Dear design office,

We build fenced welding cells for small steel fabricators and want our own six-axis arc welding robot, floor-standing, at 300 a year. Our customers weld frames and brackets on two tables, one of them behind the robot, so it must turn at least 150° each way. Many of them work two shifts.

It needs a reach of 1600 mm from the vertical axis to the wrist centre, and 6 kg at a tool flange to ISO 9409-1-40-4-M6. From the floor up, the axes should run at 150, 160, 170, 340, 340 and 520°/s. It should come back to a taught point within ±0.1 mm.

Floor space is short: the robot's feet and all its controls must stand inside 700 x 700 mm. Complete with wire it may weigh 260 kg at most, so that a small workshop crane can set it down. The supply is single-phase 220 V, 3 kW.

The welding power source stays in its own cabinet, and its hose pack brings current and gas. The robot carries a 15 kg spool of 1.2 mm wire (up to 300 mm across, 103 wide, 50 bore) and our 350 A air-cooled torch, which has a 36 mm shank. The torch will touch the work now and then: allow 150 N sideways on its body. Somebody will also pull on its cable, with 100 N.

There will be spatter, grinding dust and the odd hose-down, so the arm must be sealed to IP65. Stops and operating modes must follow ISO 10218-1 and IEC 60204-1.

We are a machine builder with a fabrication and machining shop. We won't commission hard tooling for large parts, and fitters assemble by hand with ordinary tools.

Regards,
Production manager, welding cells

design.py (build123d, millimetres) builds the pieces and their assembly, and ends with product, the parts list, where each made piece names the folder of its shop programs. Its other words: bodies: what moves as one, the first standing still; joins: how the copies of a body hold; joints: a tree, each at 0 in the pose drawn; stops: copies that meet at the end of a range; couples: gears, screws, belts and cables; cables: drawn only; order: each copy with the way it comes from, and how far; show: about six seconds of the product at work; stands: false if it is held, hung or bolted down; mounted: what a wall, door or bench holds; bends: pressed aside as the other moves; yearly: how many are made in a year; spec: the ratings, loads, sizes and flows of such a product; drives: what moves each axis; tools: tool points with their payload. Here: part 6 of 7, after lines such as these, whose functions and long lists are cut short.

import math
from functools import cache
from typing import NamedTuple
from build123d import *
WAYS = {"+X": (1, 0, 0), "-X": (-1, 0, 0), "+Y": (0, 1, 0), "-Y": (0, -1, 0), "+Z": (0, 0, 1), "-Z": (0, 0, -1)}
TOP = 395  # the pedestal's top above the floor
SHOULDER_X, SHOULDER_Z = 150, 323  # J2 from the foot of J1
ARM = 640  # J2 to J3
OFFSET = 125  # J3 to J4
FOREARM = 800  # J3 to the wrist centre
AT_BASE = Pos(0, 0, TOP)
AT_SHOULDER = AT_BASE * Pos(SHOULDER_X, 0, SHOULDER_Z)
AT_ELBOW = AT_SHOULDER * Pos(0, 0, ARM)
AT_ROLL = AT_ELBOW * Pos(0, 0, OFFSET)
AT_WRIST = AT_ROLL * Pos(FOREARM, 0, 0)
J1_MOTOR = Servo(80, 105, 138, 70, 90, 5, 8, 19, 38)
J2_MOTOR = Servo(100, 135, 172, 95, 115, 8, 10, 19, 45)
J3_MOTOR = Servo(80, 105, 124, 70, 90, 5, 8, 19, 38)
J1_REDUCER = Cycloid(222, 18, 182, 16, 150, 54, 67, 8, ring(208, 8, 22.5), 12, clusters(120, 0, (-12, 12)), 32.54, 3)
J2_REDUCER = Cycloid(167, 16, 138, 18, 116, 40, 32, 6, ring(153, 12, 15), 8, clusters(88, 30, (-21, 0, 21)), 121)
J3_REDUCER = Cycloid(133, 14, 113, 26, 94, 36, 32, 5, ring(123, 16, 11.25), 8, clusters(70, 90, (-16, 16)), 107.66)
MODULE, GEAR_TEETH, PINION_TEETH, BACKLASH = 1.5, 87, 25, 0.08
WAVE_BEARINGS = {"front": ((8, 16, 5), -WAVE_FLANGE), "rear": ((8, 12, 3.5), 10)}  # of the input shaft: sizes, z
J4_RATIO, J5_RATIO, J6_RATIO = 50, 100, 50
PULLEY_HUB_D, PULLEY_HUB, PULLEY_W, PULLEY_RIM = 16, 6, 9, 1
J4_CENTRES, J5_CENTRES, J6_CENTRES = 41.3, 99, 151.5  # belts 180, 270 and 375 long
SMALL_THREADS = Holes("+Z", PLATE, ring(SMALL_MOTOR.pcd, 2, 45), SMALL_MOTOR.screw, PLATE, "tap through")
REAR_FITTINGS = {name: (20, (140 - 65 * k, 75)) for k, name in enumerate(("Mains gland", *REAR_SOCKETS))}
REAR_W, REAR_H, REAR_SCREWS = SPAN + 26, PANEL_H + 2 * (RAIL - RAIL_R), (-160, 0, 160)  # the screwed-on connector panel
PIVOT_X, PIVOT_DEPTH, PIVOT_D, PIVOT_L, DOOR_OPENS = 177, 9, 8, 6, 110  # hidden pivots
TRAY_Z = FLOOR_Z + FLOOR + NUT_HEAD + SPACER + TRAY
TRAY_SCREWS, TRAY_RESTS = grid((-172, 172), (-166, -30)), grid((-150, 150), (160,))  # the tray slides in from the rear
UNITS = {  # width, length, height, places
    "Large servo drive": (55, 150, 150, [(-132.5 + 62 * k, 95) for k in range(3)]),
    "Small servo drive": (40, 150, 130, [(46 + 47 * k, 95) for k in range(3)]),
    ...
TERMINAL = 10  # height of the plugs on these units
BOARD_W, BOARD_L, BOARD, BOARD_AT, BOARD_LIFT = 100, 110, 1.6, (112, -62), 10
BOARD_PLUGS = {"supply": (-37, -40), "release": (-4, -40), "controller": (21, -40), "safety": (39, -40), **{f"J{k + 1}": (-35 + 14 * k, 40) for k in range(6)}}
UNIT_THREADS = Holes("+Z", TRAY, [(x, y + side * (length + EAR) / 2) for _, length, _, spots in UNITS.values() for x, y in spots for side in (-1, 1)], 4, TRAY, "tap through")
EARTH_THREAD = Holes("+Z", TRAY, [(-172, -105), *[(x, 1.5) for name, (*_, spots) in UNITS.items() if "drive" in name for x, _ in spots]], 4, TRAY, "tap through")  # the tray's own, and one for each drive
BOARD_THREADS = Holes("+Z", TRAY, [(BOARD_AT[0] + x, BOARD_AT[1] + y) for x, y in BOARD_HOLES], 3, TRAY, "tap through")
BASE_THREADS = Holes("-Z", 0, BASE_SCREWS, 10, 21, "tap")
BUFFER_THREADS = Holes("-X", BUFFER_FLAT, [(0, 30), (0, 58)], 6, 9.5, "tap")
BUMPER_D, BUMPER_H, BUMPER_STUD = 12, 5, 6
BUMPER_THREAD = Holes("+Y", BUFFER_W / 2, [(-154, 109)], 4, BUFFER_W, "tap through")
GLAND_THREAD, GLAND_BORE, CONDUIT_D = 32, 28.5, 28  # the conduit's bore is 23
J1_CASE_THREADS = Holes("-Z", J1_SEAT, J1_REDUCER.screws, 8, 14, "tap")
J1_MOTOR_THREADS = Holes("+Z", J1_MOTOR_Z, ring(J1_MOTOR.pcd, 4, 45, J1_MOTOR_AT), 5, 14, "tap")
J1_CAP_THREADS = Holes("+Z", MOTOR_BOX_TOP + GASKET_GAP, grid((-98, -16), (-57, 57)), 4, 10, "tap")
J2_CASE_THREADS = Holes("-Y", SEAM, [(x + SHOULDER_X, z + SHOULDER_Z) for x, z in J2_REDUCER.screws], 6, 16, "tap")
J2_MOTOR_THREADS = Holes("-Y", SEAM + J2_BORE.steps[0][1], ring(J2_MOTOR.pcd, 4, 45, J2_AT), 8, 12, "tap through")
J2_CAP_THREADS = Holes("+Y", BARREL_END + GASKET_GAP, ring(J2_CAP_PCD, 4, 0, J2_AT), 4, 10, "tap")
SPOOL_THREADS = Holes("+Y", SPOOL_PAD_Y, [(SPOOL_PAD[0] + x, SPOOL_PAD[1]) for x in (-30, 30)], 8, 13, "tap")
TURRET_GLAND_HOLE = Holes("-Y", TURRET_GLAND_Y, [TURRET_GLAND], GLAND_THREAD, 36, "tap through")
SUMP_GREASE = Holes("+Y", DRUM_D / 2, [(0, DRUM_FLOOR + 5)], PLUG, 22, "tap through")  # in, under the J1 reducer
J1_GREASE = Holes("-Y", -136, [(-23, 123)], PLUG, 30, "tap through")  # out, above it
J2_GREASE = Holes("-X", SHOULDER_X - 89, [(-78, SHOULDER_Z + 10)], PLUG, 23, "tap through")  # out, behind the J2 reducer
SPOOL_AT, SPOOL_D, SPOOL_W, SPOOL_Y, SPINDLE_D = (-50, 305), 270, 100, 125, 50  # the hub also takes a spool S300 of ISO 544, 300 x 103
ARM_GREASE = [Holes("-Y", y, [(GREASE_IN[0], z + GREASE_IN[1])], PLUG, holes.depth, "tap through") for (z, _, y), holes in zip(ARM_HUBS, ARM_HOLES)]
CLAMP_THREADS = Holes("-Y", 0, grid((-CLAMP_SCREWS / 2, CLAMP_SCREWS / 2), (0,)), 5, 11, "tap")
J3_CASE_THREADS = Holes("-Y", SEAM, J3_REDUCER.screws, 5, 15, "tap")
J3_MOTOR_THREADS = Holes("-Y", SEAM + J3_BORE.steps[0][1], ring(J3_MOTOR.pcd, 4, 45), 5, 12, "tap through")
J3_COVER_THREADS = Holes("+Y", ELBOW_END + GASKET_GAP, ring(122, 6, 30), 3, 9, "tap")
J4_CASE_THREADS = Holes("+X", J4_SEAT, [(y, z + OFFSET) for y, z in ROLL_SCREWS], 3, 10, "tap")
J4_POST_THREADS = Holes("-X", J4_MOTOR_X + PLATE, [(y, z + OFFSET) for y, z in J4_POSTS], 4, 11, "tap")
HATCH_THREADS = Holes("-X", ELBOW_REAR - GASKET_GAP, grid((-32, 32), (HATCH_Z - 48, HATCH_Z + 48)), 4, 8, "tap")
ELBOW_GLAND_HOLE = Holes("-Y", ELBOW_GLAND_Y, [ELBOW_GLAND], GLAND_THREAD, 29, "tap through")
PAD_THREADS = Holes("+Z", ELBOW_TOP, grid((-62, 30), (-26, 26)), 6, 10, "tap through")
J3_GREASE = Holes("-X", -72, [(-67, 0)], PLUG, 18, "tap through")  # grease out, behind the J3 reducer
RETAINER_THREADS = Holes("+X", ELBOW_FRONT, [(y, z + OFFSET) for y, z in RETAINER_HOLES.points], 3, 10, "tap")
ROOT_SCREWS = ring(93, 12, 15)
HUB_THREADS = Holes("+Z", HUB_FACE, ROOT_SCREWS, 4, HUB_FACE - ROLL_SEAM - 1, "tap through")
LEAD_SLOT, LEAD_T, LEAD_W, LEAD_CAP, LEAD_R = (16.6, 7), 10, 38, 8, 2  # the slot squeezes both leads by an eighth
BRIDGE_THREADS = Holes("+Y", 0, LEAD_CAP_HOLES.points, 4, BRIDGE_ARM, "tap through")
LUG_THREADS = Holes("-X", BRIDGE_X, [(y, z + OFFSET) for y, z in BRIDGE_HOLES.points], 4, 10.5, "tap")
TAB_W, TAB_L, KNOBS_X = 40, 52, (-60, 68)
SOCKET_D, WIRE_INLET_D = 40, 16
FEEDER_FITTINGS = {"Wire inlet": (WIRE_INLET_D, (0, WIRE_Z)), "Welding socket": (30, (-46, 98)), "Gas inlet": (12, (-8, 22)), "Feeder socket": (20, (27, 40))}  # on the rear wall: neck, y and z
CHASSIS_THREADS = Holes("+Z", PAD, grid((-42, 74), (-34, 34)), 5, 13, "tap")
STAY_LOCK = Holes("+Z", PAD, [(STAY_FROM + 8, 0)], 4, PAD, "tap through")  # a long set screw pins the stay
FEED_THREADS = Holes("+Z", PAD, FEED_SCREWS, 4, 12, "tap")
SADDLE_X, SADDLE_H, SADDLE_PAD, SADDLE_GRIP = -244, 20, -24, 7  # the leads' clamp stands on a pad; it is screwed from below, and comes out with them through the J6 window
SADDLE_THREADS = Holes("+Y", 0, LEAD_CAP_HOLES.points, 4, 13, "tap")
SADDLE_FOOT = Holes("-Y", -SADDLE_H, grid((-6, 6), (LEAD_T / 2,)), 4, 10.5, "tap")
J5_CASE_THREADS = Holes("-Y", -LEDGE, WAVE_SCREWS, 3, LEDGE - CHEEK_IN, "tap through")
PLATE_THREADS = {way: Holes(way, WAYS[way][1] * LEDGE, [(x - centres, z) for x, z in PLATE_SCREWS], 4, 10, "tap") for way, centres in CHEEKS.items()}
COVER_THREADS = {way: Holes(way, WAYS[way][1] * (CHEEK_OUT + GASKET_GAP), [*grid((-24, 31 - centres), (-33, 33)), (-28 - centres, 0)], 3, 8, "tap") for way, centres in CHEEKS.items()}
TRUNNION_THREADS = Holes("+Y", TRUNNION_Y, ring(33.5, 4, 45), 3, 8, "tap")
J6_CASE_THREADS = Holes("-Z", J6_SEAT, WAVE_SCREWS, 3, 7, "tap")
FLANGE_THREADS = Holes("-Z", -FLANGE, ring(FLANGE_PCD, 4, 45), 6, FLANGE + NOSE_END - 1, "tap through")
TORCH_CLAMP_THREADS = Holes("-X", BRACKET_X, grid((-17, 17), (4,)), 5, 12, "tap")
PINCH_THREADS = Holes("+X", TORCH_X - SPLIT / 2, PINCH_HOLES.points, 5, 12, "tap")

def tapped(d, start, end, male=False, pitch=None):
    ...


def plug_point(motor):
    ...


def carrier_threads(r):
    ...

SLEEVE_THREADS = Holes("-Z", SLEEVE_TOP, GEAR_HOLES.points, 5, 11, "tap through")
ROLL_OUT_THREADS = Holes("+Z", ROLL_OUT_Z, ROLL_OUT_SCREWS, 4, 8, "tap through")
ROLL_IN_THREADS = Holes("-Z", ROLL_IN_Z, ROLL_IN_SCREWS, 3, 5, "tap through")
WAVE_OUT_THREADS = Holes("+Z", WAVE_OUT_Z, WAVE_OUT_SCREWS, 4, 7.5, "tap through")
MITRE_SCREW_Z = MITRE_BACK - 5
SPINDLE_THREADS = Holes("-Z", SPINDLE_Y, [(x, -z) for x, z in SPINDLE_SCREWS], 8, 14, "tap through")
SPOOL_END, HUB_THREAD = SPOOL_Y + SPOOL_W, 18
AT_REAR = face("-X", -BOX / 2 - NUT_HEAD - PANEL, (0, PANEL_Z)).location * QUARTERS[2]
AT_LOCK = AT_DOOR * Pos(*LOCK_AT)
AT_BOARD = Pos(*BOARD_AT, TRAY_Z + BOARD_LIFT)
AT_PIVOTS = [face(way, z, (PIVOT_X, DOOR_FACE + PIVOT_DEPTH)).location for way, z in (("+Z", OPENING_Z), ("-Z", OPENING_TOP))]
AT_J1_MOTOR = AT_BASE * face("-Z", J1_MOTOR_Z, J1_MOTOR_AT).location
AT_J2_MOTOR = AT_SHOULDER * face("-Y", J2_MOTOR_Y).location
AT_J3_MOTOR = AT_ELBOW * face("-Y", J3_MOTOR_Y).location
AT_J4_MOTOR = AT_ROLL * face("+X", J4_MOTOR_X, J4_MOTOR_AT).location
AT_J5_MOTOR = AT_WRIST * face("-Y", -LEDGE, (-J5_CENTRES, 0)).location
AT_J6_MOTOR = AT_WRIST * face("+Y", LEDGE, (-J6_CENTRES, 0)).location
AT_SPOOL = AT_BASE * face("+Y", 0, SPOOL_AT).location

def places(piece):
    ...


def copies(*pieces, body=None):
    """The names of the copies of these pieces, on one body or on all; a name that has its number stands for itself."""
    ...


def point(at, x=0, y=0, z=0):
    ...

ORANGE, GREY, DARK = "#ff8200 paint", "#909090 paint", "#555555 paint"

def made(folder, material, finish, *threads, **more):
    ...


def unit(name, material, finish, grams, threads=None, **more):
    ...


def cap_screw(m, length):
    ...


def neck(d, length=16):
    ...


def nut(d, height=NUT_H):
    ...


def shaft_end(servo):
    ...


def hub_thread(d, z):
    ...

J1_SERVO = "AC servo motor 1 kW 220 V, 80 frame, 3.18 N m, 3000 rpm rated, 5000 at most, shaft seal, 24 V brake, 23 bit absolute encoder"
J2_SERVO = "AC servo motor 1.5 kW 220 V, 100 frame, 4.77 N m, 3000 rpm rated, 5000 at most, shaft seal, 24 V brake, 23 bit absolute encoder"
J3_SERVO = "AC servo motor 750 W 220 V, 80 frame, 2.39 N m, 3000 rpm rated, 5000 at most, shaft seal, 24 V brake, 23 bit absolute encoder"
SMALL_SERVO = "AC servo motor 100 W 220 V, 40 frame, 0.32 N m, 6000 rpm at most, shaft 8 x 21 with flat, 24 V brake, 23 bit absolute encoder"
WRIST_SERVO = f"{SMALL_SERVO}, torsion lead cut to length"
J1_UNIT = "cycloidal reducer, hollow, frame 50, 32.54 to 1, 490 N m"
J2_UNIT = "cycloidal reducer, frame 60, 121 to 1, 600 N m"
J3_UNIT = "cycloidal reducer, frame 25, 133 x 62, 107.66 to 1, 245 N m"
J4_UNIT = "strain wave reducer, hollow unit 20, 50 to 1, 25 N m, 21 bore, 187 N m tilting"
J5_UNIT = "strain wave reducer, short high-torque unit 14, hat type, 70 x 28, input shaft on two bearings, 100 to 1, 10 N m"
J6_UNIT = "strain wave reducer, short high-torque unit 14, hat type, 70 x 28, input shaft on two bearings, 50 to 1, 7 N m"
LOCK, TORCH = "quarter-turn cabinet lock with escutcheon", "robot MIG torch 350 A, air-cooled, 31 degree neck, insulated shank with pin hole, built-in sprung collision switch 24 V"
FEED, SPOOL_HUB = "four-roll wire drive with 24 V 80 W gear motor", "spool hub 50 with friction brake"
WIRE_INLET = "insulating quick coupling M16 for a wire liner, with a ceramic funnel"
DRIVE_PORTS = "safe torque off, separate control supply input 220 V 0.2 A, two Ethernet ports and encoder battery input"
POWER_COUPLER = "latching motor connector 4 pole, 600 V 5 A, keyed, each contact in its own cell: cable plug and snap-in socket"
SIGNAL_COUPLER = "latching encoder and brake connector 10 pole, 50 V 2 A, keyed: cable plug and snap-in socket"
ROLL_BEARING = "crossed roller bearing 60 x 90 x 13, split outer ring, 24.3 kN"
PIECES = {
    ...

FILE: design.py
    # controller
    "Tray": made("tray", "galvanised steel DX51D", "zinc steel", UNIT_THREADS, BOARD_THREADS, EARTH_THREAD),
    "Tray spacer": unit("spacer sleeve 5.3 x 10 x 7", "steel", "zinc steel", 3),
    "Tray screw": cap_screw(5, 25),
    "Tray rest": unit("round rubber pad 20 x 8, adhesive on one face", "rubber", "black rubber", 3),
    "Large servo drive": unit(f"servo drive 220 V 1.5 kW, 10 A, 28 A peak, with braking resistor, {DRIVE_PORTS}", "PC-ABS V0", "dark grey plastic", 1500),
    "Small servo drive": unit(f"servo drive 220 V 200 W, 1.6 A, 5 A peak, with {DRIVE_PORTS}", "PC-ABS V0", "dark grey plastic", 850),
    "Breaker": unit("circuit breaker 2 pole C20 230 V", "PC-ABS V0", "white plastic", 240),
    "Mains filter": unit("mains filter 250 V 20 A", "steel", "zinc steel", 300),
    "Contactor": unit("contactor 25 A 230 V, coil 24 V 3 W, mirror contact", "PC-ABS V0", "grey plastic", 420),
    "Power supply": unit("enclosed power supply 24 V 150 W, 6.5 A", "PC-ABS V0", "aluminium", 520),
    "Controller": unit("robot motion controller 24 V 15 W, 12 axes, real-time Ethernet, isolated welding interface with CAN and two 0-10 V outputs", "PC-ABS V0", "blue paint", 650),
    "Safety module": unit("programmable safety module 24 V 4 W, category 4 PL e: two-channel stop, guard, enabling and mode inputs with cross-fault test, contactor feedback, monitored reset, instant and off-delayed force-guided contacts 6 A", "PC-ABS V0", "yellow plastic", 240),
    "Encoder battery": unit("encoder battery 3.6 V 8.5 Ah, lithium C cell, in a box with fuse and six keyed outlets", "PC-ABS V0", "black plastic", 90),
    "Unit screw": cap_screw(4, 6),
    "Earth washer": unit("serrated lock washer M4, DIN6798 A", "spring steel", "zinc steel", 0.2),
    "Earth screw": cap_screw(4, 6),
    "Standoff": unit("hexagon standoff M3 x 10, male and female", "brass", "brass", 2, [tapped(3, (0, 0, 0), (0, 0, -5), True), tapped(3, (0, 0, BOARD_LIFT), (0, 0, BOARD_LIFT - 6))]),
    "Brake board": made("brake_board", "FR4", "green plastic"),
    "Board screw": cap_screw(3, 6),
    # base and J1
    "Base": made("base", "cast iron", "#787878 paint", BASE_THREADS, BUFFER_THREADS, SUMP_GREASE),
    "Base dowel": {"bought": "ISO2338 8x20"},
    "Base diamond pin": unit("diamond locating pin, shank 8 r6 x 12, head 7.92 x 8, hardened", "steel", "bright steel", 6.7),
    "Base screw": cap_screw(10, 30),
    "Cable tube": made("cable_tube", "steel C45", "bright steel"),
    "Drum seal": unit("rotary shaft seal 230 x 260 x 15, NBR", "rubber NBR", "black rubber", 260),
    "J1 stop": made("j1_stop", "steel C45", "#787878 paint", BUMPER_THREAD),
    "J1 stop screw": cap_screw(6, 25),
    "J1 buffer": unit("polyurethane buffer 12 x 5 with a steel stud M4 x 6", "TPU", "black rubber", 2, [tapped(4, (0, 0, 0), (0, 0, -BUMPER_STUD), True)]),
    "J1 reducer case": unit(J1_UNIT, "alloy steel", "blackened steel", 4900),
    "J1 main bearing": unit(J1_UNIT, "bearing steel", "bright steel", 150),
    "J1 reducer carrier": unit(J1_UNIT, "alloy steel", "grey steel", 4700, carrier_threads(J1_REDUCER).threads()),
    "J1 cycloid disc": unit(J1_UNIT, "bearing steel", "bright steel", 1700),
    "J1 O-ring": {"bought": "ORING 179x2"},
    "J1 face O-ring": {"bought": "ORING 74x2"},
    "J1 reducer input": unit(J1_UNIT, "alloy steel", "bright steel", 900, SLEEVE_THREADS.threads()),
    "J1 carrier screw": cap_screw(12, 30),
    "J1 case screw": cap_screw(8, 30),
    "Centre gear": made("centre_gear", "case-hardening steel 16MnCr5", "bright steel"),
    "Centre gear screw": cap_screw(5, 25),
    "J1 pinion": made("j1_pinion", "case-hardening steel 16MnCr5", "bright steel"),
    "Pinion washer": unit("shaft end washer 5.5 x 26 x 3", "steel", "zinc steel", 12),
    "Pinion screw": {"bought": "ISO4762 M5x12 with thread lock", "finish": "blackened steel"},
    "J1 motor stator": unit(J1_SERVO, "aluminium", "black paint", 1716),
    "J1 motor rotor": unit(J1_SERVO, "steel", "bright steel", 792, shaft_end(J1_MOTOR)),
    "J1 motor brake": unit(J1_SERVO, "steel", "dark grey paint", 627),
    "J1 motor encoder": unit(J1_SERVO, "PBT", "#b02018 plastic", 165),
    "J1 motor screw": cap_screw(5, 16),
    # turret and J2
    "Turret": made("turret", "ductile iron", ORANGE, J1_CASE_THREADS, J1_MOTOR_THREADS, J1_CAP_THREADS, J2_CASE_THREADS, J2_MOTOR_THREADS, J2_CAP_THREADS, SPOOL_THREADS, TURRET_GLAND_HOLE, J1_GREASE, J2_GREASE),
    "Tube seal": unit("rotary shaft seal 50 x 62 x 7, NBR", "rubber NBR", "black rubber", 12),
    "J1 gasket": made("j1_gasket", "foam", "black rubber"),
    "J1 cap": made("j1_cap", "PC-ABS", "#707070 plastic"),
    "J1 cap screw": cap_screw(4, 12),
    "J2 reducer case": unit(J2_UNIT, "alloy steel", "blackened steel", 2050),
    "J2 main bearing": unit(J2_UNIT, "bearing steel", "bright steel", 120),
    "J2 reducer carrier": unit(J2_UNIT, "alloy steel", "grey steel", 2920, carrier_threads(J2_REDUCER).threads()),
    "J2 cycloid disc": unit(J2_UNIT, "bearing steel", "bright steel", 810),
    "J2 O-ring": {"bought": "ORING 135x2"},
    "J2 face O-ring": {"bought": "ORING 38x2"},
    "J2 input gear": unit(J2_UNIT, "alloy steel", "bright steel", 110),
    "Input gear screw": cap_screw(5, 30),
    "J2 case screw": cap_screw(6, 30),
    "J2 carrier screw": cap_screw(8, 25),
    "J2 motor stator": unit(J2_SERVO, "aluminium", "black paint", 2912),
    "J2 motor rotor": unit(J2_SERVO, "steel", "bright steel", 1344, shaft_end(J2_MOTOR)),
    "J2 motor brake": unit(J2_SERVO, "steel", "dark grey paint", 1064),
    "J2 motor encoder": unit(J2_SERVO, "PBT", "#b02018 plastic", 280),
    "J2 motor screw": cap_screw(8, 20),

    "J2 gasket": made("j2_gasket", "foam", "black rubber"),
    "J2 cap": made("j2_cap", "PC-ABS", "#555555 plastic"),
    "J2 cap screw": cap_screw(4, 12),
    "Conduit gland": unit("conduit fitting M32 for 28 corrugated conduit", "PA6", "#404048 plastic", 35, neck(GLAND_THREAD, 12)),
    "Grease plug": {"bought": "ISO4026 M8x8", "finish": "blackened steel"},
    "Zero mark": unit("self-adhesive zero mark plate 9 x 20", "aluminium", "white paint", 0.3),
    "Spool bracket": made("spool_bracket", "mild steel S235", "#c8c8c8 paint"),
    "Spool bracket screw": cap_screw(8, 20),
    "Liner holder": made("liner_holder", "mild steel S235", "#c8c8c8 paint"),
    "Spindle": unit(SPOOL_HUB, "steel", "zinc steel", 900, SPINDLE_THREADS.threads()),
    "Spindle screw": cap_screw(8, 20),
    "Spool hub": unit(SPOOL_HUB, "PA6", "grey plastic", 180, [tapped(SPINDLE_D, (0, 0, SPOOL_END), (0, 0, SPOOL_END + HUB_THREAD), True, 2)]),
    "Spool nut": unit(SPOOL_HUB, "PA6", "grey plastic", 30, [tapped(SPINDLE_D, (0, 0, 0), (0, 0, 12), False, 2)]),
    "Wire spool": unit("welding wire 1.2 on a 270 spool, 15 kg", "steel", "white plastic", 15700),
    # lower arm
    "Lower arm": made("lower_arm", "ductile iron", ORANGE, *ARM_GREASE),
    "Conduit clamp": made("conduit_clamp", "aluminium 6061-T6", "aluminium", CLAMP_THREADS),
    "Conduit clamp screw": cap_screw(5, 16),
    # elbow, J3 and J4
    "Elbow housing": made("elbow_housing", "aluminium A356", ORANGE, J3_CASE_THREADS, J3_MOTOR_THREADS, J3_COVER_THREADS, J4_CASE_THREADS, RETAINER_THREADS, J4_POST_THREADS, LUG_THREADS, HATCH_THREADS, ELBOW_GLAND_HOLE, PAD_THREADS, J3_GREASE),
    "J3 reducer case": unit(J3_UNIT, "alloy steel", "blackened steel", 1150),
    "J3 main bearing": unit(J3_UNIT, "bearing steel", "bright steel", 90),
    "J3 reducer carrier": unit(J3_UNIT, "alloy steel", "grey steel", 1500, carrier_threads(J3_REDUCER).threads()),
    "J3 cycloid disc": unit(J3_UNIT, "bearing steel", "bright steel", 430),
    "J3 O-ring": {"bought": "ORING 110x2"},
    "J3 face O-ring": {"bought": "ORING 38x2"},
    "J3 input gear": unit(J3_UNIT, "alloy steel", "bright steel", 110),
    "J3 case screw": cap_screw(5, 25),
    "J3 carrier screw": cap_screw(8, 25),
    "J3 motor stator": unit(J3_SERVO, "aluminium", "black paint", 1508),
    "J3 motor rotor": unit(J3_SERVO, "steel", "bright steel", 696, shaft_end(J3_MOTOR)),
    "J3 motor brake": unit(J3_SERVO, "steel", "dark grey paint", 551),
    "J3 motor encoder": unit(J3_SERVO, "PBT", "#b02018 plastic", 145),
    "J3 motor screw": cap_screw(5, 20),
    "J3 gasket": made("j3_gasket", "foam", "black rubber"),
    "J3 cover": made("j3_cover", "aluminium 5052-H32", DARK),
    "J3 cover screw": {"bought": "ISO10642 M3x10", "finish": "blackened steel"},
    "J4 reducer case": unit(J4_UNIT, "alloy steel", "grey steel", 820),
    "J4 reducer output": unit(J4_UNIT, "bearing steel", "bright steel", 380, ROLL_OUT_THREADS.threads()),
    "J4 reducer input": unit(J4_UNIT, "alloy steel", "bright steel", 180, ROLL_IN_THREADS.threads()),
    "J4 spacer": made("j4_spacer", "steel C45", "bright steel"),
    "J4 case screw": cap_screw(3, 30),
    "J4 journal": made("j4_journal", "steel C45", "bright steel"),
    "J4 bearing outer ring": unit(ROLL_BEARING, "bearing steel", "ground steel", 173),
    "J4 bearing inner ring": unit(ROLL_BEARING, "bearing steel", "ground steel", 127),
    "J4 retainer": made("j4_retainer", "steel C45", ORANGE),
    "J4 retainer screw": cap_screw(3, 12),
    "J4 seal": unit("rotary shaft seal 70 x 85 x 8, NBR", "rubber NBR", "black rubber", 22),
    "J4 motor stator": unit(SMALL_SERVO, "aluminium", "black paint", 312),
    "J4 motor rotor": unit(SMALL_SERVO, "steel", "bright steel", 144),
    "J4 motor brake": unit(SMALL_SERVO, "steel", "dark grey paint", 114),
    "J4 motor encoder": unit(SMALL_SERVO, "PBT", "#b02018 plastic", 30),
    "J4 motor plate": made("j4_motor_plate", "mild steel S235", "zinc steel", SMALL_THREADS),
    "J4 motor screw": cap_screw(4, 10),
    "J4 plate screw": cap_screw(4, 12),
    "Small pulley": unit("timing pulley HTD 3M, 24 teeth, 6 mm belt, bore 8", "aluminium 6061", "aluminium", 11, hub_thread(PULLEY_HUB_D, PULLEY_HUB / 2)),
    "Pulley set screw": {"bought": "ISO4026 M3x4", "finish": "blackened steel"},
    "Large pulley": unit("timing pulley HTD 3M, 40 teeth, 6 mm belt, no flanges, bore 21, six holes", "aluminium 6061", "aluminium", 17),
    "Large pulley screw": cap_screw(3, 10),
    "J4 belt": unit("timing belt HTD 3M, 6 wide, endless, 180 long", "rubber", "black rubber", 3, flexible=True),
    "Elbow gasket": made("elbow_gasket", "foam", "black rubber"),
    "Elbow cover": made("elbow_cover", "aluminium 5052-H32", ORANGE),
    "Elbow cover screw": cap_screw(4, 10),
    "J4 hub": made("j4_hub", "steel C45", ORANGE, HUB_THREADS),
    "J4 liner": made("j4_liner", "acetal (POM)", "white plastic"),
    "Hub screw": cap_screw(4, 30),
    # forearm, J5 and J6
    "Forearm": made("forearm", "aluminium A356", ORANGE, J5_CASE_THREADS, *PLATE_THREADS.values(), *COVER_THREADS.values()),
    "Forearm screw": cap_screw(4, 12),
    "J5 reducer case": unit(J5_UNIT, "alloy steel", "grey steel", 270),
    "J5 reducer output": unit(J5_UNIT, "bearing steel", "bright steel", 80, WAVE_OUT_THREADS.threads()),
    "J5 reducer input": unit(J5_UNIT, "alloy steel", "bright steel", 60),
    "J5 front bearing": unit(J5_UNIT, "bearing steel", "bright steel", 4),
    "J5 rear bearing": unit(J5_UNIT, "bearing steel", "bright steel", 1),
    "J5 motor stator": unit(WRIST_SERVO, "aluminium", "black paint", 312),
    "J5 motor rotor": unit(WRIST_SERVO, "steel", "bright steel", 144),
    "J5 motor brake": unit(WRIST_SERVO, "steel", "dark grey paint", 114),
    "J5 motor encoder": unit(WRIST_SERVO, "PBT", "#b02018 plastic", 30),
    "J5 motor screw": cap_screw(4, 10),
    "J5 plate screw": cap_screw(4, 12),
    "J5 belt": unit("timing belt HTD 3M, 6 wide, endless, 270 long", "rubber", "black rubber", 4, flexible=True),
    "J5 gasket": made("j5_gasket", "foam", "black rubber"),
    "J5 cover": made("j5_cover", "aluminium 5052-H32", DARK),
    "J5 cover screw": {"bought": "ISO10642 M3x10", "finish": "blackened steel"},
    "J6 reducer case": unit(J6_UNIT, "alloy steel", "grey steel", 270),
    "J6 reducer output": unit(J6_UNIT, "bearing steel", "bright steel", 80, WAVE_OUT_THREADS.threads()),
    "J6 reducer input": unit(J6_UNIT, "alloy steel", "bright steel", 60),
    "J6 front bearing": unit(J6_UNIT, "bearing steel", "bright steel", 4),
    "J6 rear bearing": unit(J6_UNIT, "bearing steel", "bright steel", 1),
    "J6 motor stator": unit(WRIST_SERVO, "aluminium", "black paint", 312),
    "J6 motor rotor": unit(WRIST_SERVO, "steel", "bright steel", 144),
    "J6 motor brake": unit(WRIST_SERVO, "steel", "dark grey paint", 114),
    "J6 motor encoder": unit(WRIST_SERVO, "PBT", "#b02018 plastic", 30),
    "J6 motor screw": cap_screw(4, 10),
    "J6 plate screw": cap_screw(4, 12),
    "J6 belt": unit("timing belt HTD 3M, 6 wide, endless, 375 long", "rubber", "black rubber", 6, flexible=True),
    "J6 gasket": made("j6_gasket", "foam", "black rubber"),
    "J6 cover": made("j6_cover", "aluminium 5052-H32", DARK),
    "J6 cover screw": {"bought": "ISO10642 M3x10", "finish": "blackened steel"},
    "Wrist motor plate": made("wrist_motor_plate", "mild steel S235", "zinc steel", SMALL_THREADS),
    "Lead saddle": made("lead_saddle", "acetal (POM)", "white plastic", SADDLE_THREADS, SADDLE_FOOT),
    "Lead saddle screw": cap_screw(4, 16),
    "Lead bridge": made("lead_bridge", "acetal (POM)", "white plastic", BRIDGE_THREADS),
    "Lead bridge screw": cap_screw(4, 20),
    "Lead cap": made("lead_cap", "acetal (POM)", "white plastic"),
    "Lead cap screw": cap_screw(4, 20),
    "Lead washer": {"bought": "ISO7089 M4"},
    "Wrist coupler": unit(POWER_COUPLER, "PA6 V0", "black plastic", 3),
    "Wrist plug": unit(POWER_COUPLER, "PA6 V0", "black plastic", 1.5),
    "Signal coupler": unit(SIGNAL_COUPLER, "PA6 V0", "grey plastic", 3),
    "Signal plug": unit(SIGNAL_COUPLER, "PA6 V0", "grey plastic", 1.5),
    "J5 case screw": cap_screw(3, 12),
    "J5 output screw": cap_screw(4, 12),
    "J5 dowel": {"bought": "ISO2338 3x8"},
    "J5 bearing outer ring": unit("sealed ball bearing 6808, 40 x 52 x 7", "bearing steel", "bright steel", 22),
    "J5 bearing inner ring": unit("sealed ball bearing 6808, 40 x 52 x 7", "bearing steel", "bright steel", 11),
    "Wrist body": made("wrist_body", "aluminium A356", ORANGE, TRUNNION_THREADS, J6_CASE_THREADS),
    "Trunnion": made("trunnion", "steel C45", "bright steel"),
    "Trunnion screw": cap_screw(3, 16),
    "Cross shaft": made("cross_shaft", "steel C45", "bright steel"),
    "Cross bearing outer ring": {"bought": "BEARING 688"},
    "Cross bearing inner ring": {"bought": "BEARING 688"},
    "Mitre gear": unit("mitre gear module 1, 24 teeth, bore 8, hardened", "case-hardened steel", "bright steel", 28, hub_thread(18, MITRE_SCREW_Z)),
    "Mitre shim": unit("shim ring DIN988 8 x 14 x 0.2", "spring steel", "bright steel", 0.2),
    "Mitre set screw": {"bought": "ISO4026 M3x4", "finish": "blackened steel"},
    "Nose": made("nose", "aluminium 6061-T6", ORANGE),
    "Nose seal": unit("rotary shaft seal 32 x 42 x 7, NBR", "rubber NBR", "black rubber", 6),
    "Nose screw": cap_screw(3, 30),
    "Tool flange": made("tool_flange", "alloy steel 42CrMo4", "blackened steel", FLANGE_THREADS),
    "Tool flange screw": cap_screw(4, 14),
    # torch and feeder
    "Flange dowel": {"bought": "ISO2338 6x16"},
    "Torch adapter": made("torch_adapter", "aluminium 6061-T6", "aluminium"),
    "Torch bracket": made("torch_bracket", "aluminium 5052-H32", "aluminium"),
    "Adapter screw": cap_screw(6, 40),
    "Torch clamp": made("torch_clamp", "aluminium 6061-T6", "aluminium", TORCH_CLAMP_THREADS, PINCH_THREADS),
    "Torch clamp screw": cap_screw(5, 20),
    "Torch cap": made("torch_cap", "aluminium 6061-T6", "aluminium"),
    "Torch dowel": {"bought": "ISO2338 4x12"},
    "Torch diamond pin": unit("diamond locating pin, shank 4 r6 x 6, head 3.96 x 6, hardened", "steel", "bright steel", 1),
    "Pinch screw": cap_screw(5, 25),
    "Torch body": unit(TORCH, "brass", "white plastic", 480),
    "Torch neck": unit(TORCH, "copper", "chrome", 120),
    "Gas nozzle": unit(TORCH, "copper", "nickel", 55),
    "Contact tip": unit(TORCH, "copper", "copper", 25),
    "Feeder pad": made("feeder_pad", "phenolic laminate", "#8a4008 plastic", CHASSIS_THREADS, FEED_THREADS, STAY_LOCK),
    "Pad screw": cap_screw(6, 20),
    "Pad washer": {"bought": "ISO7089 M6"},
    "Stay": made("stay", "alloy steel 42CrMo4", DARK),
    "Stay ring": unit("half of a two-screw pipe clamp 34, strip 25 x 3, plain steel", "mild steel S235", DARK, 45),
    "Ring screw": cap_screw(4, 12),
    "Ring nut": {"bought": "ISO4032 M4"},
    "Stay set screw": {"bought": "ISO4026 M4x16", "finish": "blackened steel"},
    "Feeder chassis": made("feeder_chassis", "steel DC01", DARK),
    "Chassis screw": cap_screw(5, 12),
    "Feeder hood": made("feeder_hood", "steel DC01", "#666666 paint"),
    "Hood cheek": made("hood_cheek", "steel DC01", "#666666 paint"),
    "Cable bush": unit("split membrane cable gland for a 20 hole, pierced for its cable", "rubber EPDM", "black rubber", 5),
    "Feed insulator": made("feed_insulator", "acetal (POM)", "white plastic"),
    "Feed unit": unit(FEED, "aluminium", "black paint", 2200),
    "Feed roll": unit(FEED, "tool steel", "bright steel", 65),
    "Gas valve": unit("solenoid gas valve 24 V 5 W", "brass", "brass", 140),
    "Feed unit screw": cap_screw(4, 20),
    "Valve screw": cap_screw(4, 12),
    "Valve nut": {"bought": "ISO4032 M4"},
    "Torch socket": unit("Euro torch socket with insulating flange", "brass", "#606060 plastic", 330, neck(SOCKET_D)),
    "Torch socket nut": unit("Euro torch socket with insulating flange", "brass", "#606060 plastic", 24, nut(SOCKET_D)),
    "Wire inlet": unit(WIRE_INLET, "PA6", "black plastic", 8, neck(WIRE_INLET_D)),
    "Wire inlet nut": unit(WIRE_INLET, "PA6", "black plastic", 2, nut(WIRE_INLET_D)),
    "Thumb screw": unit("flat thumb screw M5 x 15, head 30", "PA6", "#505050 plastic", 9, [tapped(5, (0, 0, 0), (0, 0, -15), True)]),
}

# ---------------------------------------------------------------- joins, axes and drives

X, Y, Z = WAYS["+X"], WAYS["+Y"], WAYS["+Z"]
NX, NY, NZ = WAYS["-X"], WAYS["-Y"], WAYS["-Z"]


def one(piece, body):
    return copies(piece, body=body)[0]


def between_posts(copy, side):
    """The welds to the two posts of a side: 0 is the door's, then round by +x."""
    return [[copy, f"Post-{k % 4 + 1}", "weld"] for k in (side + 2, side + 3)]


LOWER_RAILS, UPPER_RAILS = ("Sill-1", "Rail-1", "Rail-2", "Rear rail-1"), ("Lintel-1", "Rail-3", "Rail-4", "Rear rail-2")
# The screws of the arm get medium thread locker. Grease plugs, screws that pass through a wall, and the flanges of
# motors, J4 retainer, forearm and feeder pad get liquid sealant. Neither is listed as a join
NUT_SHEETS = ["Sill-1", "Lintel-1", *[rail for rail in copies("Rear rail") for _ in REAR_SCREWS], *["Floor-1" for _ in TRAY_SCREWS], *["Feeder chassis-1" for _ in KNOBS_X]]
JOINS = [
    *[[f"Post-{k}", other, "weld"] for k in range(1, 5) for other in (f"Foot-{k}", "Top plate-1", f"Gusset-{2 * k - 1}", f"Gusset-{2 * k}")],
    *[[f"Gusset-{k}", f"Foot-{(k + 1) // 2}", "weld"] for k in range(1, 9)],
    *[weld for side, row in enumerate([("Sill-1", "Lintel-1"), ("Rail-1", "Rail-3", "Front panel-1"), ("Rail-2", "Rail-4", "Side panel-1"), copies("Rear rail")]) for copy in row for weld in between_posts(copy, side)],
    *[["Floor-1", rail, "weld"] for rail in LOWER_RAILS],
    *[["Top plate-1", rail, "weld"] for rail in UPPER_RAILS],
    *[["Door stop-1", other, "weld"] for other in ("Floor-1", "Sill-1", "Lintel-1")],
    ["Door seal-1", "Door stop-1", "glue"],
    ["Rear seal-1", "Rear panel-1", "glue"],
    ["Clip stud-1", "Top plate-1", "weld"],
    ["Stay ring-1", "Stay-1", "weld"],
    ["Liner holder-1", "Spool bracket-1", "weld"],
    ["Hood cheek-1", "Feeder hood-1", "weld"],
    *[[stud, sheet, "weld"] for stud, sheet in zip(copies("Bonding stud"), ("Top plate-1", "Door-1"))],
    *[[rivet_nut, sheet, "crimp"] for rivet_nut, sheet in zip(copies("Rivet nut"), NUT_SHEETS)],
    *[[rest, "Floor-1", "glue"] for rest in copies("Tray rest")],
    ["Harness bush-1", "Top plate-1", "press"],
    ["Harness seal-1", "Turret-1", "press"],
    *[[dowel, "Base-1", "press"] for dowel in copies("Base dowel", "Base diamond pin")],
    ["Cable tube-1", "Base-1", "press"],
    ["Drum seal-1", "Base-1", "press"],
    ["Tube seal-1", "Turret-1", "press"],
    ["J4 seal-1", "J4 retainer-1", "press"],
    *[[socket, "Lead bridge-1", "snap"] for socket in copies("Wrist coupler", "Signal coupler")],
    *[[dowel, "Wrist body-1", "press"] for dowel in copies("J5 dowel")],
    ["J5 bearing inner ring-1", "Trunnion-1", "press"],
    ["Nose seal-1", "Nose-1", "press"],
    ["Cable bush-1", "Feeder pad-1", "press"],
    ["Flange dowel-1", "Torch adapter-1", "press"],
    *[[dowel, seat, "press"] for dowel, seat in zip(copies("Torch dowel"), ["Torch adapter-1"] + ["Torch clamp-1"] * 2)],
    *[[pin, seat, "press"] for pin, seat in zip(copies("Torch diamond pin"), ("Torch adapter-1", "Torch clamp-1"))],
    ["Torch body-1", "Torch cap-1", "clamp"],
    *[[mark, link, "glue"] for mark, link in zip(copies("Zero mark"), ("Turret-1", "Lower arm-1", "Lower arm-1", "Elbow housing-1"))],
]


def hinge(name, carrier, body, at, axis, limits=None, **more):
    return {"name": name, "type": "hinge", "on": carrier, "moves": body, "at": point(at), "axis": axis, **({"range": limits} if limits else {}), **more}


def shaft(body, carrier, at, axis):
    return hinge(body, carrier, body, at, axis)


# J2 to J6 are limited by the controller, on its absolute encoders; J1 has a stop as well.
# J4 to J6 have the ranges of the bare arm; with the torch's cable on, the controller holds them to what it allows
# The feed rolls turn with the wire drive's own motor, and have no joints here
JOINTS = [
    hinge("J1", "pedestal", "turret", AT_BASE, Z, [-170, 170]),
    hinge("J2", "turret", "lower arm", AT_SHOULDER, Y, [-90, 155]),
    hinge("J3", "lower arm", "elbow", AT_ELBOW, Y, [-125, 83]),  # 44 past the stretched arm; beyond 130 the conduit would meet the lower arm
    hinge("J4", "elbow", "forearm", AT_ROLL, X, [-180, 180]),
    hinge("J5", "forearm", "wrist", AT_WRIST, Y, [-220, 40]),  # 130 each way from straight
    hinge("J6", "wrist", "flange", AT_WRIST, Z, [-360, 360]),
    shaft("J1 gear", "turret", AT_BASE, Z),
    shaft("J1 rotor", "turret", AT_J1_MOTOR, Z),
    shaft("J2 rotor", "turret", AT_J2_MOTOR, Y),
    shaft("J3 rotor", "elbow", AT_J3_MOTOR, Y),
    shaft("J4 input", "elbow", AT_ROLL, X),
    shaft("J4 rotor", "elbow", AT_J4_MOTOR, X),
    shaft("J5 input", "forearm", AT_WRIST, Y),
    shaft("J5 rotor", "forearm", AT_J5_MOTOR, Y),
    shaft("J6 input", "wrist", AT_WRIST, Z),
    shaft("J6 cross", "wrist", AT_WRIST, Y),
    shaft("J6 rotor", "forearm", AT_J6_MOTOR, Y),
    hinge("spool", "turret", "spool", AT_SPOOL, Y, holds_by=["Spindle-1", "Spool hub-1"]),
    hinge("door", "pedestal", "door", AT_PIVOTS[0], Z, [0, DOOR_OPENS], after={"latch": 90}),
    hinge("latch", "door", "latch", AT_LOCK, Y, [0, 90], holds_by=["Lock case-1", "Lock barrel-1"]),
]


def reduced(shaft_name, joint, ratio, fast, slow):
    return {"follows": shaft_name, "drive": joint, "ratio": ratio, "between": [f"{joint} {fast}-1", f"{joint} {slow}-1"], "unit": True}


def belted(joint, driven, pulley_copy):
    return {"follows": f"{joint} rotor", "drive": driven, "between": [one("Small pulley", f"{joint} rotor"), pulley_copy], "belt": f"{joint} belt-1"}


# A turn of J5 also rolls the mitre gears on each other, which the J6 motor makes up for (see its drive); the couples leave that out
COUPLES = [
    reduced("J1 gear", "J1", -J1_REDUCER.ratio, "reducer input", "reducer carrier"),
    {"follows": "J1 rotor", "drive": "J1 gear", "ratio": -GEAR_TEETH / PINION_TEETH, "between": ["J1 pinion-1", "Centre gear-1"]},
    reduced("J2 rotor", "J2", J2_REDUCER.ratio, "input gear", "reducer carrier"),
    reduced("J3 rotor", "J3", -J3_REDUCER.ratio, "input gear", "reducer carrier"),
    reduced("J4 input", "J4", -J4_RATIO, "reducer input", "reducer output"),
    belted("J4", "J4 input", "Large pulley-1"),
    reduced("J5 input", "J5", -J5_RATIO, "reducer input", "reducer output"),
    belted("J5", "J5 input", one("Small pulley", "J5 input")),
    reduced("J6 input", "J6", -J6_RATIO, "reducer input", "reducer output"),
    {"follows": "J6 cross", "drive": "J6 input", "ratio": 1, "between": copies("Mitre gear")},
    belted("J6", "J6 cross", one("Small pulley", "J6 cross")),
]

RATINGS = {"J1": (280, 840, 150), "J2": (460, 1029, 160), "J3": (167, 412, 170), "J4": (16, 34, 340), "J5": (10, 36, 340), "J6": (7, 23, 520)}  # N m rated and peak, degrees a second
DRIVES = [{"joint": joint, "by": [f"{joint} motor stator-1", f"{joint} motor rotor-1"], "rated": rated, "peak": peak, "speed": speed, "brake": True, **({"with": "J5"} if joint == "J6" else {})} for joint, (rated, peak, speed) in RATINGS.items()]

# ---------------------------------------------------------------- order of assembly


def put(way, travel, *pieces, body=None):
    return {"put": copies(*pieces, body=body), "from": way, "travel": travel}


def steer(path, *pieces):
    return {"put": copies(*pieces), "path": path}


def first(*pieces, body=None):
    return {"put": copies(*pieces, body=body)}


def group(name, *steps):
    return {"group": name, "steps": list(steps)}


def drive_in(piece, body=None, travel=40):
    """Screws, nuts and fittings, each along its own axis: one step for each direction."""
    ways = {}
    for copy, at in zip(copies(piece), places(piece)):
        if copy in copies(piece, body=body):
            ways.setdefault(tuple(round(v, 4) for v in at.z_axis.direction), []).append(copy)
    return [{"put": names, "from": way, "travel": travel} for way, names in ways.items()]


def parts(name, *kinds):
    return [f"{name} {kind}" for kind in kinds]


def servo(joint):
    return first(*parts(f"{joint} motor", "stator", "rotor", "brake", "encoder"))


def wave(joint, *bearings):
    return first(*parts(f"{joint} reducer", "case", "output", "input"), *[f"{joint} {which} bearing" for which in bearings])


def cycloid(joint, way, *more):
    return [first(*parts(joint, "reducer case", "main bearing", "reducer carrier", "cycloid disc"), *more), put(way, 20, f"{joint} O-ring"), *drive_in(f"{joint} face O-ring", travel=10)]


def rings(name, number=1):
    return [f"{name} {ring} ring-{number}" for ring in ("outer", "inner")]


def pulley_on(body, way):
    return [put(way, 20, "Small pulley", body=body), *drive_in("Pulley set screw", body, 10)]


def small_drive(joint, way, motor_plate):
    return group(f"{joint} motor", servo(joint), put(way, 25, motor_plate), *drive_in(f"{joint} motor screw", travel=100), *pulley_on(f"{joint} rotor", way))


def geared_drive(joint):
    """The motor of J2 or J3 gets its input gear on the bench, and goes in from behind."""
    return [
        group(f"{joint} motor", servo(joint), put(NY, 30, f"{joint} input gear"), *drive_in("Input gear screw", f"{joint} rotor")),
        put(Y, 220, f"@{joint} motor"),
        *drive_in(f"{joint} motor screw", travel=160),
    ]


def belt_on(joint):
    return {"put": copies(f"{joint} belt"), "in_place": "threaded"}  # endless: it is slipped over its pulleys, and the motor's plate is slid to tighten it


def shut(way, travel, gasket, cover):
    return [put(way, travel, gasket), put(way, travel, cover), *drive_in(f"{cover} screw", travel=60)]


def fitted(*names, body=None):
    return [step for name in names for piece in (name, f"{name} nut") for step in drive_in(piece, body, 25)]


# The frame is welded and coated before anything is fitted to it. The cables are drawn in as each joint is built, before
# its cover goes on and before the split seals are closed round them; they have no steps here
PEDESTAL_ORDER = [
    first("Foot"),
    put(Z, 20, "Post"),
    put(Z, 80, "Gusset"),
    put(Z, 320, *LOWER_RAILS),
    put(Z, 300, "Floor"),
    put(Z, 300, "Door stop"),
    put(Z, 40, *UPPER_RAILS),
    put(X, 20, "Front panel"),
    put(Y, 20, "Side panel"),
    put(Z, 20, "Top plate"),
    *[steer([(0, 0, -50), (-420, 0, 0)], copy) for copy in copies("Bonding stud", "Bonding nut", body="pedestal")],
    steer([(0, 0, -40), (-420, 0, 0)], "Clip stud"),
    steer([(0, 0, 20), (0, -60, 0)], "Rivet nut-1"),
    steer([(0, 0, -20), (0, -60, 0)], "Rivet nut-2"),
    put(NX, 20, *[nut for nut, sheet in zip(copies("Rivet nut"), NUT_SHEETS) if "rail" in sheet]),
    steer([(0, 0, 40), (-420, 0, 0)], *[nut for nut, sheet in zip(copies("Rivet nut"), NUT_SHEETS) if "Floor" in sheet]),
    *drive_in("Eye bolt"),
    *drive_in("Filter grille"),
    *drive_in("Fan"),
    *drive_in("Fan screw"),
    *drive_in("Grille screw"),
    *fitted("Lamp"),
    *drive_in("Emergency stop button"),
    *drive_in("Emergency stop contacts"),
    *fitted("Mode switch"),
    *drive_in("Mode switch contacts"),
    *drive_in("Contacts set screw", "pedestal", 12),
]
WAIST_ORDER = [
    group("J1 reducer", *cycloid("J1", Z, "J1 reducer input"), put(Z, 20, "Centre gear"), *drive_in("Centre gear screw")),
    group("base", first("Base"), put(NZ, 160, "Cable tube"), put(Z, 70, "Drum seal"), put(NZ, 20, "Base dowel", "Base diamond pin")),
    group(
        "waist",
        first("Turret"),
        put(NZ, 70, "Tube seal"),
        put(NZ, 60, "@J1 reducer"),
        *drive_in("J1 case screw"),
        put(NZ, 130, "@base"),
        *drive_in("J1 carrier screw", travel=50),
        put(NX, 20, "J1 stop"),
        *drive_in("J1 stop screw"),
        *drive_in("J1 buffer", travel=15),
        *drive_in("Grease plug", "pedestal", 20),
    ),
    put(Z, 30, "@waist"),
    steer([(0, 0, -100), (-400, 0, 0)], "Base screw", "Harness bush"),
    steer([(0, 0, -35), (0, -40, 0), (-320, 0, 0)], "Harness clip"),
    steer([(0, 0, -40), (-320, 0, 0)], "Clip nut"),
    steer([(0, 0, 10), (-70, 0, 0), (0, 0, 290)], "Harness seal"),
    group("J1 motor", servo("J1"), put(NZ, 25, "J1 pinion"), put(NZ, 10, "Pinion washer"), *drive_in("Pinion screw")),
    put(Z, 320, "@J1 motor"),
    *drive_in("J1 motor screw", travel=160),
    *shut(Z, 210, "J1 gasket", "J1 cap"),
]
ARM_ORDER = [
    group("J2 reducer", *cycloid("J2", Y)),
    put(NY, 30, "@J2 reducer"),
    *drive_in("J2 case screw"),
    *geared_drive("J2"),
    *shut(Y, 60, "J2 gasket", "J2 cap"),
    *drive_in("Conduit gland", "turret"),
    *drive_in("Grease plug", "turret", 20),
    group(
        "lower arm",
        first("Lower arm"),
        steer([(0, 3, 0), (0, 0, -57), (0, -60, 0)], "Conduit clamp-1"),
        steer([(0, 1, 0), (0, 0, 25), (0, 5.5, 0), (0, 0, 66), (0, -60, 0)], "Conduit clamp-2"),
        steer([(0, 2, 0), (0, 0, 42), (0, -60, 0)], "Conduit clamp-3"),
        *drive_in("Conduit clamp screw"),
        *drive_in("Grease plug", "lower arm"),
    ),
    put(NY, 60, "@lower arm"),
    *drive_in("J2 carrier screw", travel=70),
    group("J3 reducer", *cycloid("J3", Y)),
    small_drive("J4", X, "J4 motor plate"),
    group("J4 reducer", wave("J4"), put(NX, 10, "Large pulley"), *drive_in("Large pulley screw")),
    group(
        "elbow",
        first("Elbow housing"),
        put(NY, 30, "@J3 reducer"),
        *drive_in("J3 case screw"),
        steer([(0, -5, 9.5), (-150, 0, 0)], "@J4 motor"),
        put(X, 100, "@J4 reducer"),
        put(X, 50, "J4 spacer"),
        *drive_in("J4 case screw", travel=60),
        belt_on("J4"),
        *drive_in("J4 plate screw", travel=130),
        *drive_in("Conduit gland", "elbow"),
        *drive_in("Grease plug", "elbow", 20),
    ),
    put(Y, 60, "@elbow"),
    *drive_in("J3 carrier screw", travel=70),
    *geared_drive("J3"),
    *shut(Y, 20, "J3 gasket", "J3 cover"),
    put(X, 20, "Zero mark"),
    group("journal", first("J4 journal"), put(X, 20, *rings("J4 bearing"))),
    put(X, 30, "@journal"),
    group("retainer", first("J4 retainer"), put(X, 20, "J4 seal")),
    put(X, 20, "@retainer"),
    *drive_in("J4 retainer screw"),
    put(X, 110, "J4 liner"),
    put(X, 30, "J4 hub"),
    *drive_in("Hub screw", travel=50),
]
WRIST_ORDER = [
    group("wrist body", first("Wrist body"), put(NY, 25, "J5 dowel")),  # under the press it stands on the trunnion's boss
    group("J5 reducer", wave("J5", *WAVE_BEARINGS), *pulley_on("J5 input", NY)),
    group(
        "trunnion",
        first("Trunnion"),
        put(NY, 30, *rings("J5 bearing")),
        put(NY, 10, *rings("Cross bearing")),
        put(Y, 10, *rings("Cross bearing", 2)),
        put(Y, 45, "Cross shaft"),
        put(NY, 20, "Mitre gear", body="J6 cross"),
        *drive_in("Mitre set screw", "J6 cross", 10),
        *pulley_on("J6 cross", Y),
    ),
    group("J6 reducer", wave("J6", *WAVE_BEARINGS), put(Z, 20, "Mitre shim"), put(Z, 20, "Mitre gear", body="J6 input"), *drive_in("Mitre set screw", "J6 input", 10)),
    group("nose", first("Nose"), put(NZ, 15, "Nose seal")),
    small_drive("J5", NY, "Wrist motor plate-1"),
    small_drive("J6", Y, "Wrist motor plate-2"),
    group("lead clamp", first("Lead saddle"), put(Z, 10, "Lead cap", body="forearm"), *drive_in("Lead washer", "forearm"), *drive_in("Lead cap screw", "forearm")),
    group(
        "forearm",
        first("Forearm"),
        put(X, 90, "@wrist body"),
        put(NY, 50, "@J5 reducer"),
        *drive_in("J5 case screw"),
        *drive_in("J5 output screw", travel=110),
        put(Y, 70, "@trunnion"),
        *drive_in("Trunnion screw"),
        put(NZ, 60, "@J6 reducer"),
        put(NZ, 30, "@nose"),
        *drive_in("Nose screw", travel=60),
        put(NZ, 40, "Tool flange"),
        *drive_in("Tool flange screw", travel=50),
        steer([(0, 0, 6), (-J6_CENTRES - SADDLE_X - LEAD_T / 2, 0, 0), (0, 100, 0)], "@lead clamp"),
        *drive_in("Lead saddle screw"),
        put(NY, 120, "@J5 motor"),
        put(Y, 120, "@J6 motor"),
        belt_on("J5"),
        belt_on("J6"),
        *drive_in("J5 plate screw"),
        *drive_in("J6 plate screw"),
        *shut(NY, 15, "J5 gasket", "J5 cover"),
        *shut(Y, 15, "J6 gasket", "J6 cover"),
    ),
    put(X, 20, "@forearm"),
    *[steer([(20, 0, 0), (0, round(y), round(z))], copy) for copy, (y, z) in zip(copies("Forearm screw"), ROOT_SCREWS)],
    group("bridge", first("Lead bridge"), put(X, 20, "Wrist coupler", "Signal coupler")),
    steer([(-9, 0, 0), (0, 8, 0), (-50, 0, 0)], "@bridge"),
    put(NX, 40, *copies("Lead washer", body="elbow")[:2]),
    *drive_in("Lead bridge screw", travel=50),
    steer([(0, 0, 5), (-50, 0, 0)], one("Lead cap", "elbow")),
    steer([(0, 0, 5), (-50, 0, 0)], *copies("Lead washer", body="elbow")[2:]),
    *drive_in("Lead cap screw", "elbow", 70),
    put(NX, 40, "Wrist plug", "Signal plug"),
    *shut(NX, 20, "Elbow gasket", "Elbow cover"),
]
WELDING_ORDER = [
    group("adapter", first("Torch adapter"), put(Z, 15, "Flange dowel"), put(NZ, 15, "Torch dowel-1", "Torch diamond pin-1")),
    put(NZ, 20, "@adapter"),
    put(NZ, 20, "Torch bracket"),
    *drive_in("Adapter screw"),
    group("saddle", first("Torch clamp"), put(NX, 15, *copies("Torch dowel")[1:], "Torch diamond pin-2")),
    put(X, 20, "@saddle"),
    *drive_in("Torch clamp screw", travel=25),
    put(X, 60, "Torch body", "Torch neck", "Gas nozzle", "Contact tip"),
    put(X, 30, "Torch cap"),
    *drive_in("Pinch screw"),
    put(Z, 20, "Feeder pad"),
    *drive_in("Pad washer"),
    *drive_in("Pad screw"),
    group("stay", first("Stay"), put(Z, 20, "Stay ring-1"), put(Z, 20, "Stay ring-2"), *drive_in("Ring screw"), *drive_in("Ring nut")),
    put(X, 50, "@stay"),
    *drive_in("Stay set screw"),
    group("chassis", first("Feeder chassis"), *drive_in("Rivet nut", "elbow", 20), put(Z, 160, "Gas valve"), *drive_in("Valve screw", travel=160), *drive_in("Valve nut")),
    put(Z, 20, "@chassis"),
    *drive_in("Chassis screw", travel=160),
    steer([(0, 0, 20), (0, 100, 0)], "Cable bush"),
    *fitted("Torch socket", *FEEDER_FITTINGS, body="elbow"),
    steer([(0, 0, 8), (0, 140, 0)], "Feed insulator"),
    steer([(0, 0, 8), (0, 140, 0)], "Feed unit", "Feed roll"),
    *drive_in("Feed unit screw", travel=160),
    group("hood", first("Feeder hood"), put(X, 10, "Hood cheek")),
    put(Z, 160, "@hood"),
    *drive_in("Thumb screw"),
    group("bracket", first("Spool bracket"), put(Y, 20, "Liner holder"), *fitted("Wire inlet", body="turret")),
    group("spindle", first("Spindle", "Spool hub"), put(NY, 140, "@bracket"), *drive_in("Spindle screw")),
    put(Y, 20, "@spindle"),
    *drive_in("Spool bracket screw"),
    put(Y, 130, "Wire spool"),
    *drive_in("Spool nut"),
]
CONTROLLER_ORDER = [
    group("controller", first("Tray"), put(Z, 20, *UNITS), *drive_in("Unit screw", travel=170), *drive_in("Earth washer"), *drive_in("Earth screw"), *drive_in("Standoff"), put(Z, 20, "Brake board"), *drive_in("Board screw")),
    steer([(0, 0, 20), (-420, 0, 0)], "Tray spacer", "Tray rest"),
    steer([(0, 0, 3), (-430, 0, 0)], "@controller"),
    steer([(0, 0, 190), (-420, 0, 0)], "Tray screw"),
    group("door", first("Door"), *drive_in("Bonding stud", "door"), *drive_in("Bonding nut", "door"), put(NY, 30, "Lock case", "Lock barrel"), *drive_in("Lock screw"), *drive_in("Isolator knob"), *drive_in("Isolator nut"), *drive_in("Isolator contacts"), *drive_in("Contacts set screw", "door", 20)),
    put(NY, 40, "Door seal"),
    put(Z, 10, "Pivot washer"),
    put(NY, 70, "@door"),
    *[steer([(0, 0, 35), (-25, 0, 0), (0, 40, 0), (0, 0, 100), (-420, 0, 0)], f"{piece}-1") for piece in ("Pivot sleeve", "Pivot screw")],
    *[steer([(0, 0, -35), (-25, 0, 0), (0, 60, 0), (-420, 0, 0)], f"{piece}-2") for piece in ("Pivot sleeve", "Pivot screw")],
    *[steer([(0, 35, 0), (-120, 0, 0)], piece) for piece in ("Lock cam", "Cam washer", "Cam screw")],
    group("rear panel", first("Rear panel"), put(X, 10, "Rear seal"), *fitted(*REAR_FITTINGS), *drive_in("Earth stud"), *drive_in("Earth nut")),
    put(NX, 30, "@rear panel"),
    *drive_in("Rear panel screw"),
]

# ---------------------------------------------------------------- the show


def over_work(x, y, z, twist=0, roll=0):
    """The joint values that hold the wrist centre at a point, with the flange looking down and the torch turned by twist."""
    waist = math.degrees(math.atan2(y, x))
    out, up, fore = math.hypot(x, y) - SHOULDER_X, z - TOP - SHOULDER_Z, math.hypot(FOREARM, OFFSET)
    span = math.hypot(out, up)
    lean = math.atan2(out, up) - math.acos((ARM**2 + span**2 - fore**2) / (2 * ARM * span))
    dip = math.degrees(math.atan2(OFFSET, FOREARM) - math.atan2(up - ARM * math.cos(lean), out - ARM * math.sin(lean)))
    values = (waist, math.degrees(lean), dip - math.degrees(lean), roll, -dip, twist - waist)
    return {joint: round(value, 1) for joint, value in zip(RATINGS, values)}


SEAM_X, SEAM_Z = 1050, 1080

SHOW = [
    {"move": over_work(SEAM_X, -450, SEAM_Z + 150, roll=-15), "seconds": 0.7},  # to the start of a seam
    {"move": over_work(SEAM_X, -450, SEAM_Z, roll=-15), "seconds": 0.4},
    *[{"move": over_work(SEAM_X + 8 * (-1) ** k, -450 + 100 * k, SEAM_Z, roll=-15), "seconds": 0.25, "steady": True} for k in range(1, 9)],  # weld, weaving
    {"move": over_work(SEAM_X, 350, SEAM_Z + 250), "seconds": 0.4},
    {"move": over_work(-800, 760, 1200, twist=70, roll=30), "seconds": 0.9},  # to the second table
    {"move": over_work(-800, 760, SEAM_Z, twist=90, roll=10), "seconds": 0.6},
    {"move": over_work(-930, 560, SEAM_Z, twist=220), "seconds": 0.6, "steady": True},  # weld round a corner
    {"move": dict.fromkeys(RATINGS, 0), "seconds": 1.1},
]

# ---------------------------------------------------------------- cables
# 220 V 20 A, single phase, in 2.5 mm2: mains gland, door isolator, breaker, filter, two contactors in series, six servo drives.
#   The drives' control supply (6 x 0.2 A) is a second chain from the filter, ahead of the contactors: logic, encoders and Ethernet stay alive in every stop.
#   Earth: gland, the rear panel's stud, and from there tray, door and top plate; each drive has its own wire to the tray.
# 24 V 6.5 A: power supply (fed from the filter), for the controller 0.6 A, safety module 0.5 A, fan 0.2 A, lamp and brake board 2.8 A.
# 3.6 V: encoder battery, by a lead to each of the six drives, and on through its hybrid cable to the absolute encoder.
# Real-time Ethernet: one line, from the controller to the drive of J1 and on from drive to drive, in at one port and out at the other.
# J1, J2 (5.5 and 8 A; 17 and 24 A peak) by hybrid cables of 1.5 mm2, J3 (4.2 A, 13 A peak) by one of 0.75 mm2: the large drives, 28 A peak.
# J4, J5, J6 (0.9 A, 2.8 A peak): the small drives, 5 A peak, by hybrid cables of 0.34 mm2.
#   A hybrid cable holds a motor's phases, earth, brake and encoder, and is rated for a twist of 360 degrees a metre. From the clip under
#   the top plate to the seal in the turret they are free for 0.6 m: 280 degrees a metre. Four of them and the torch's lead fill 58 % of the conduit.
#   Behind the elbow's cover J5 and J6 each have a 600 V 5 A plug for phases and earth, and another for encoder and brake. Between the clamps
#   of bridge and saddle their leads are free for 0.61 m: 295 degrees a metre. Unplugged and unclamped, they let the J4 belt or the forearm come off.
# Brakes (24 V, 0.5 to 0.9 A and 0.3 A): the six outputs of the brake board, fed through the safety module and switched by the controller.
#   A hand-held box on the release socket opens one brake at a time, with the stop pressed and the drives dead.
# Stop: the button, the pendant's stop and enabling switch, the mode key and the guard socket (cell door or light curtain, outer stops, reset button)
#   reach the safety module, each in two channels. Every stop is of category 1 (IEC 60204-1): at once the welder's enable falls, which ends arc,
#   wire and gas, and the controller ramps all axes down; 0.8 s later the delayed contacts let all brakes fall and then set safe torque off.
#   A stop button also drops both contactors then, and so cuts the drives; guard and enabling switch leave them in. The module reads back both
#   mirror contacts, and closes again only on a reset.
# Mode (ISO 10218-1): with the key at automatic the guard must be shut, and the enabling switch does nothing. At teach the guard may be open, the arm moves
#   only while the enabling switch is held, and the controller keeps the torch under 250 mm/s. Turning the key, or two like channels, is a stop.
# Welder socket: arc on, gas, wire inch, 0-10 V for current and voltage, arc established and CAN, from the controller; the enable from the safety module.
# The torch's collision switch reaches the controller by the torch's cable, the feeder and the arm.
# Welding current (70 mm2: 350 A at 100 % duty), gas and the feeder's 24 V 4 A come from the power source, a cabinet of its own, by its own
#   hose pack to the feeder's rear wall; none of them enters the arm. Wire inlets, wire drive, spool and sockets are insulated from all steel.
#   The power source with its hose pack, the teach pendant and the release box plug in and are left out

BLACK, BLUE, GREEN, RED = "black rubber", "#2050b0 plastic", "#60a020 plastic", "#b02018 plastic"
MOTOR_CABLE, CONDUIT, BROWN, YELLOW = "#e07010 plastic", "#4a4a4e plastic", "#704020 plastic", "#d8c020 plastic"
CORE = 3.6  # a single core of 2.5 mm2


def cable(d, finish, *runs):
    return {"d": d, "finish": finish, "through": [station for run in runs for station in run]}


def run(body, at, *stations):
    """Points and headings of a cable on one body, in the frame at."""
    return [[body, point(at, *spot), tuple(round(v, 3) for v in (Plane(at).from_local_coords(heading) - at.position).normalized())] for spot, heading in stations]


def inside(*stations):
    return run("pedestal", Pos(), *stations)


def terminal(name, number=0, end=-1, along=0, across=0):
    """A point on the front (end -1) or rear plug of a unit."""
    _, length, height, spots = UNITS[name]
    return spots[number][0] + across, spots[number][1] + end * 0.3 * length + along, TRAY_Z + height + TERMINAL


def hop(d, finish, a, b, rise=0):
    """A wire that arches from one plug over to another."""
    across = (b[0] - a[0], b[1] - a[1], 0)
    crown = ((a[0] + b[0]) / 2, (a[1] + b[1]) / 2, max(a[2], b[2]) + min(math.hypot(*across) / 2, 30) + rise)
    return cable(d, finish, inside((a, Z), (crown, across), (b, NZ)))


def twin(stations, d=1.8, finishes=(RED, BLACK)):
    """Two wires, side by side."""
    return [cable(d, finish, [[body, (round(x + side, 3), round(y + side, 3), z), heading] for body, (x, y, z), heading in stations]) for finish, side in zip(finishes, (0.55 * d, -0.55 * d))]


def mains(a, b, rise=0):
    """Live and neutral, from one plug to another."""
    return twin(hop(CORE, BLACK, a, b, rise)["through"], CORE, (BROWN, BLUE))


def rear(name, depth=16):
    """The inner end of a fitting of the rear panel."""
    return point(AT_REAR, *REAR_FITTINGS[name][1], -depth)


def board_plug(name):
    return point(AT_BOARD, *BOARD_PLUGS[name], BOARD + TERMINAL)


def plug(name, servo_size):
    """The plane of a motor's plug or lead outlet; it looks along its y."""
    return places(f"{name} motor encoder")[0] * Pos(*plug_point(servo_size))


DRIVE_UNITS = [(name, k) for name in ("Large servo drive", "Small servo drive") for k in range(3)]
DRIVE_PINS = {"mains": (1, 17), "control": (1, 5), "bus": (1, -8), "torque off": (1, -18), "battery": (-1, 17)}  # which plug, and where along it
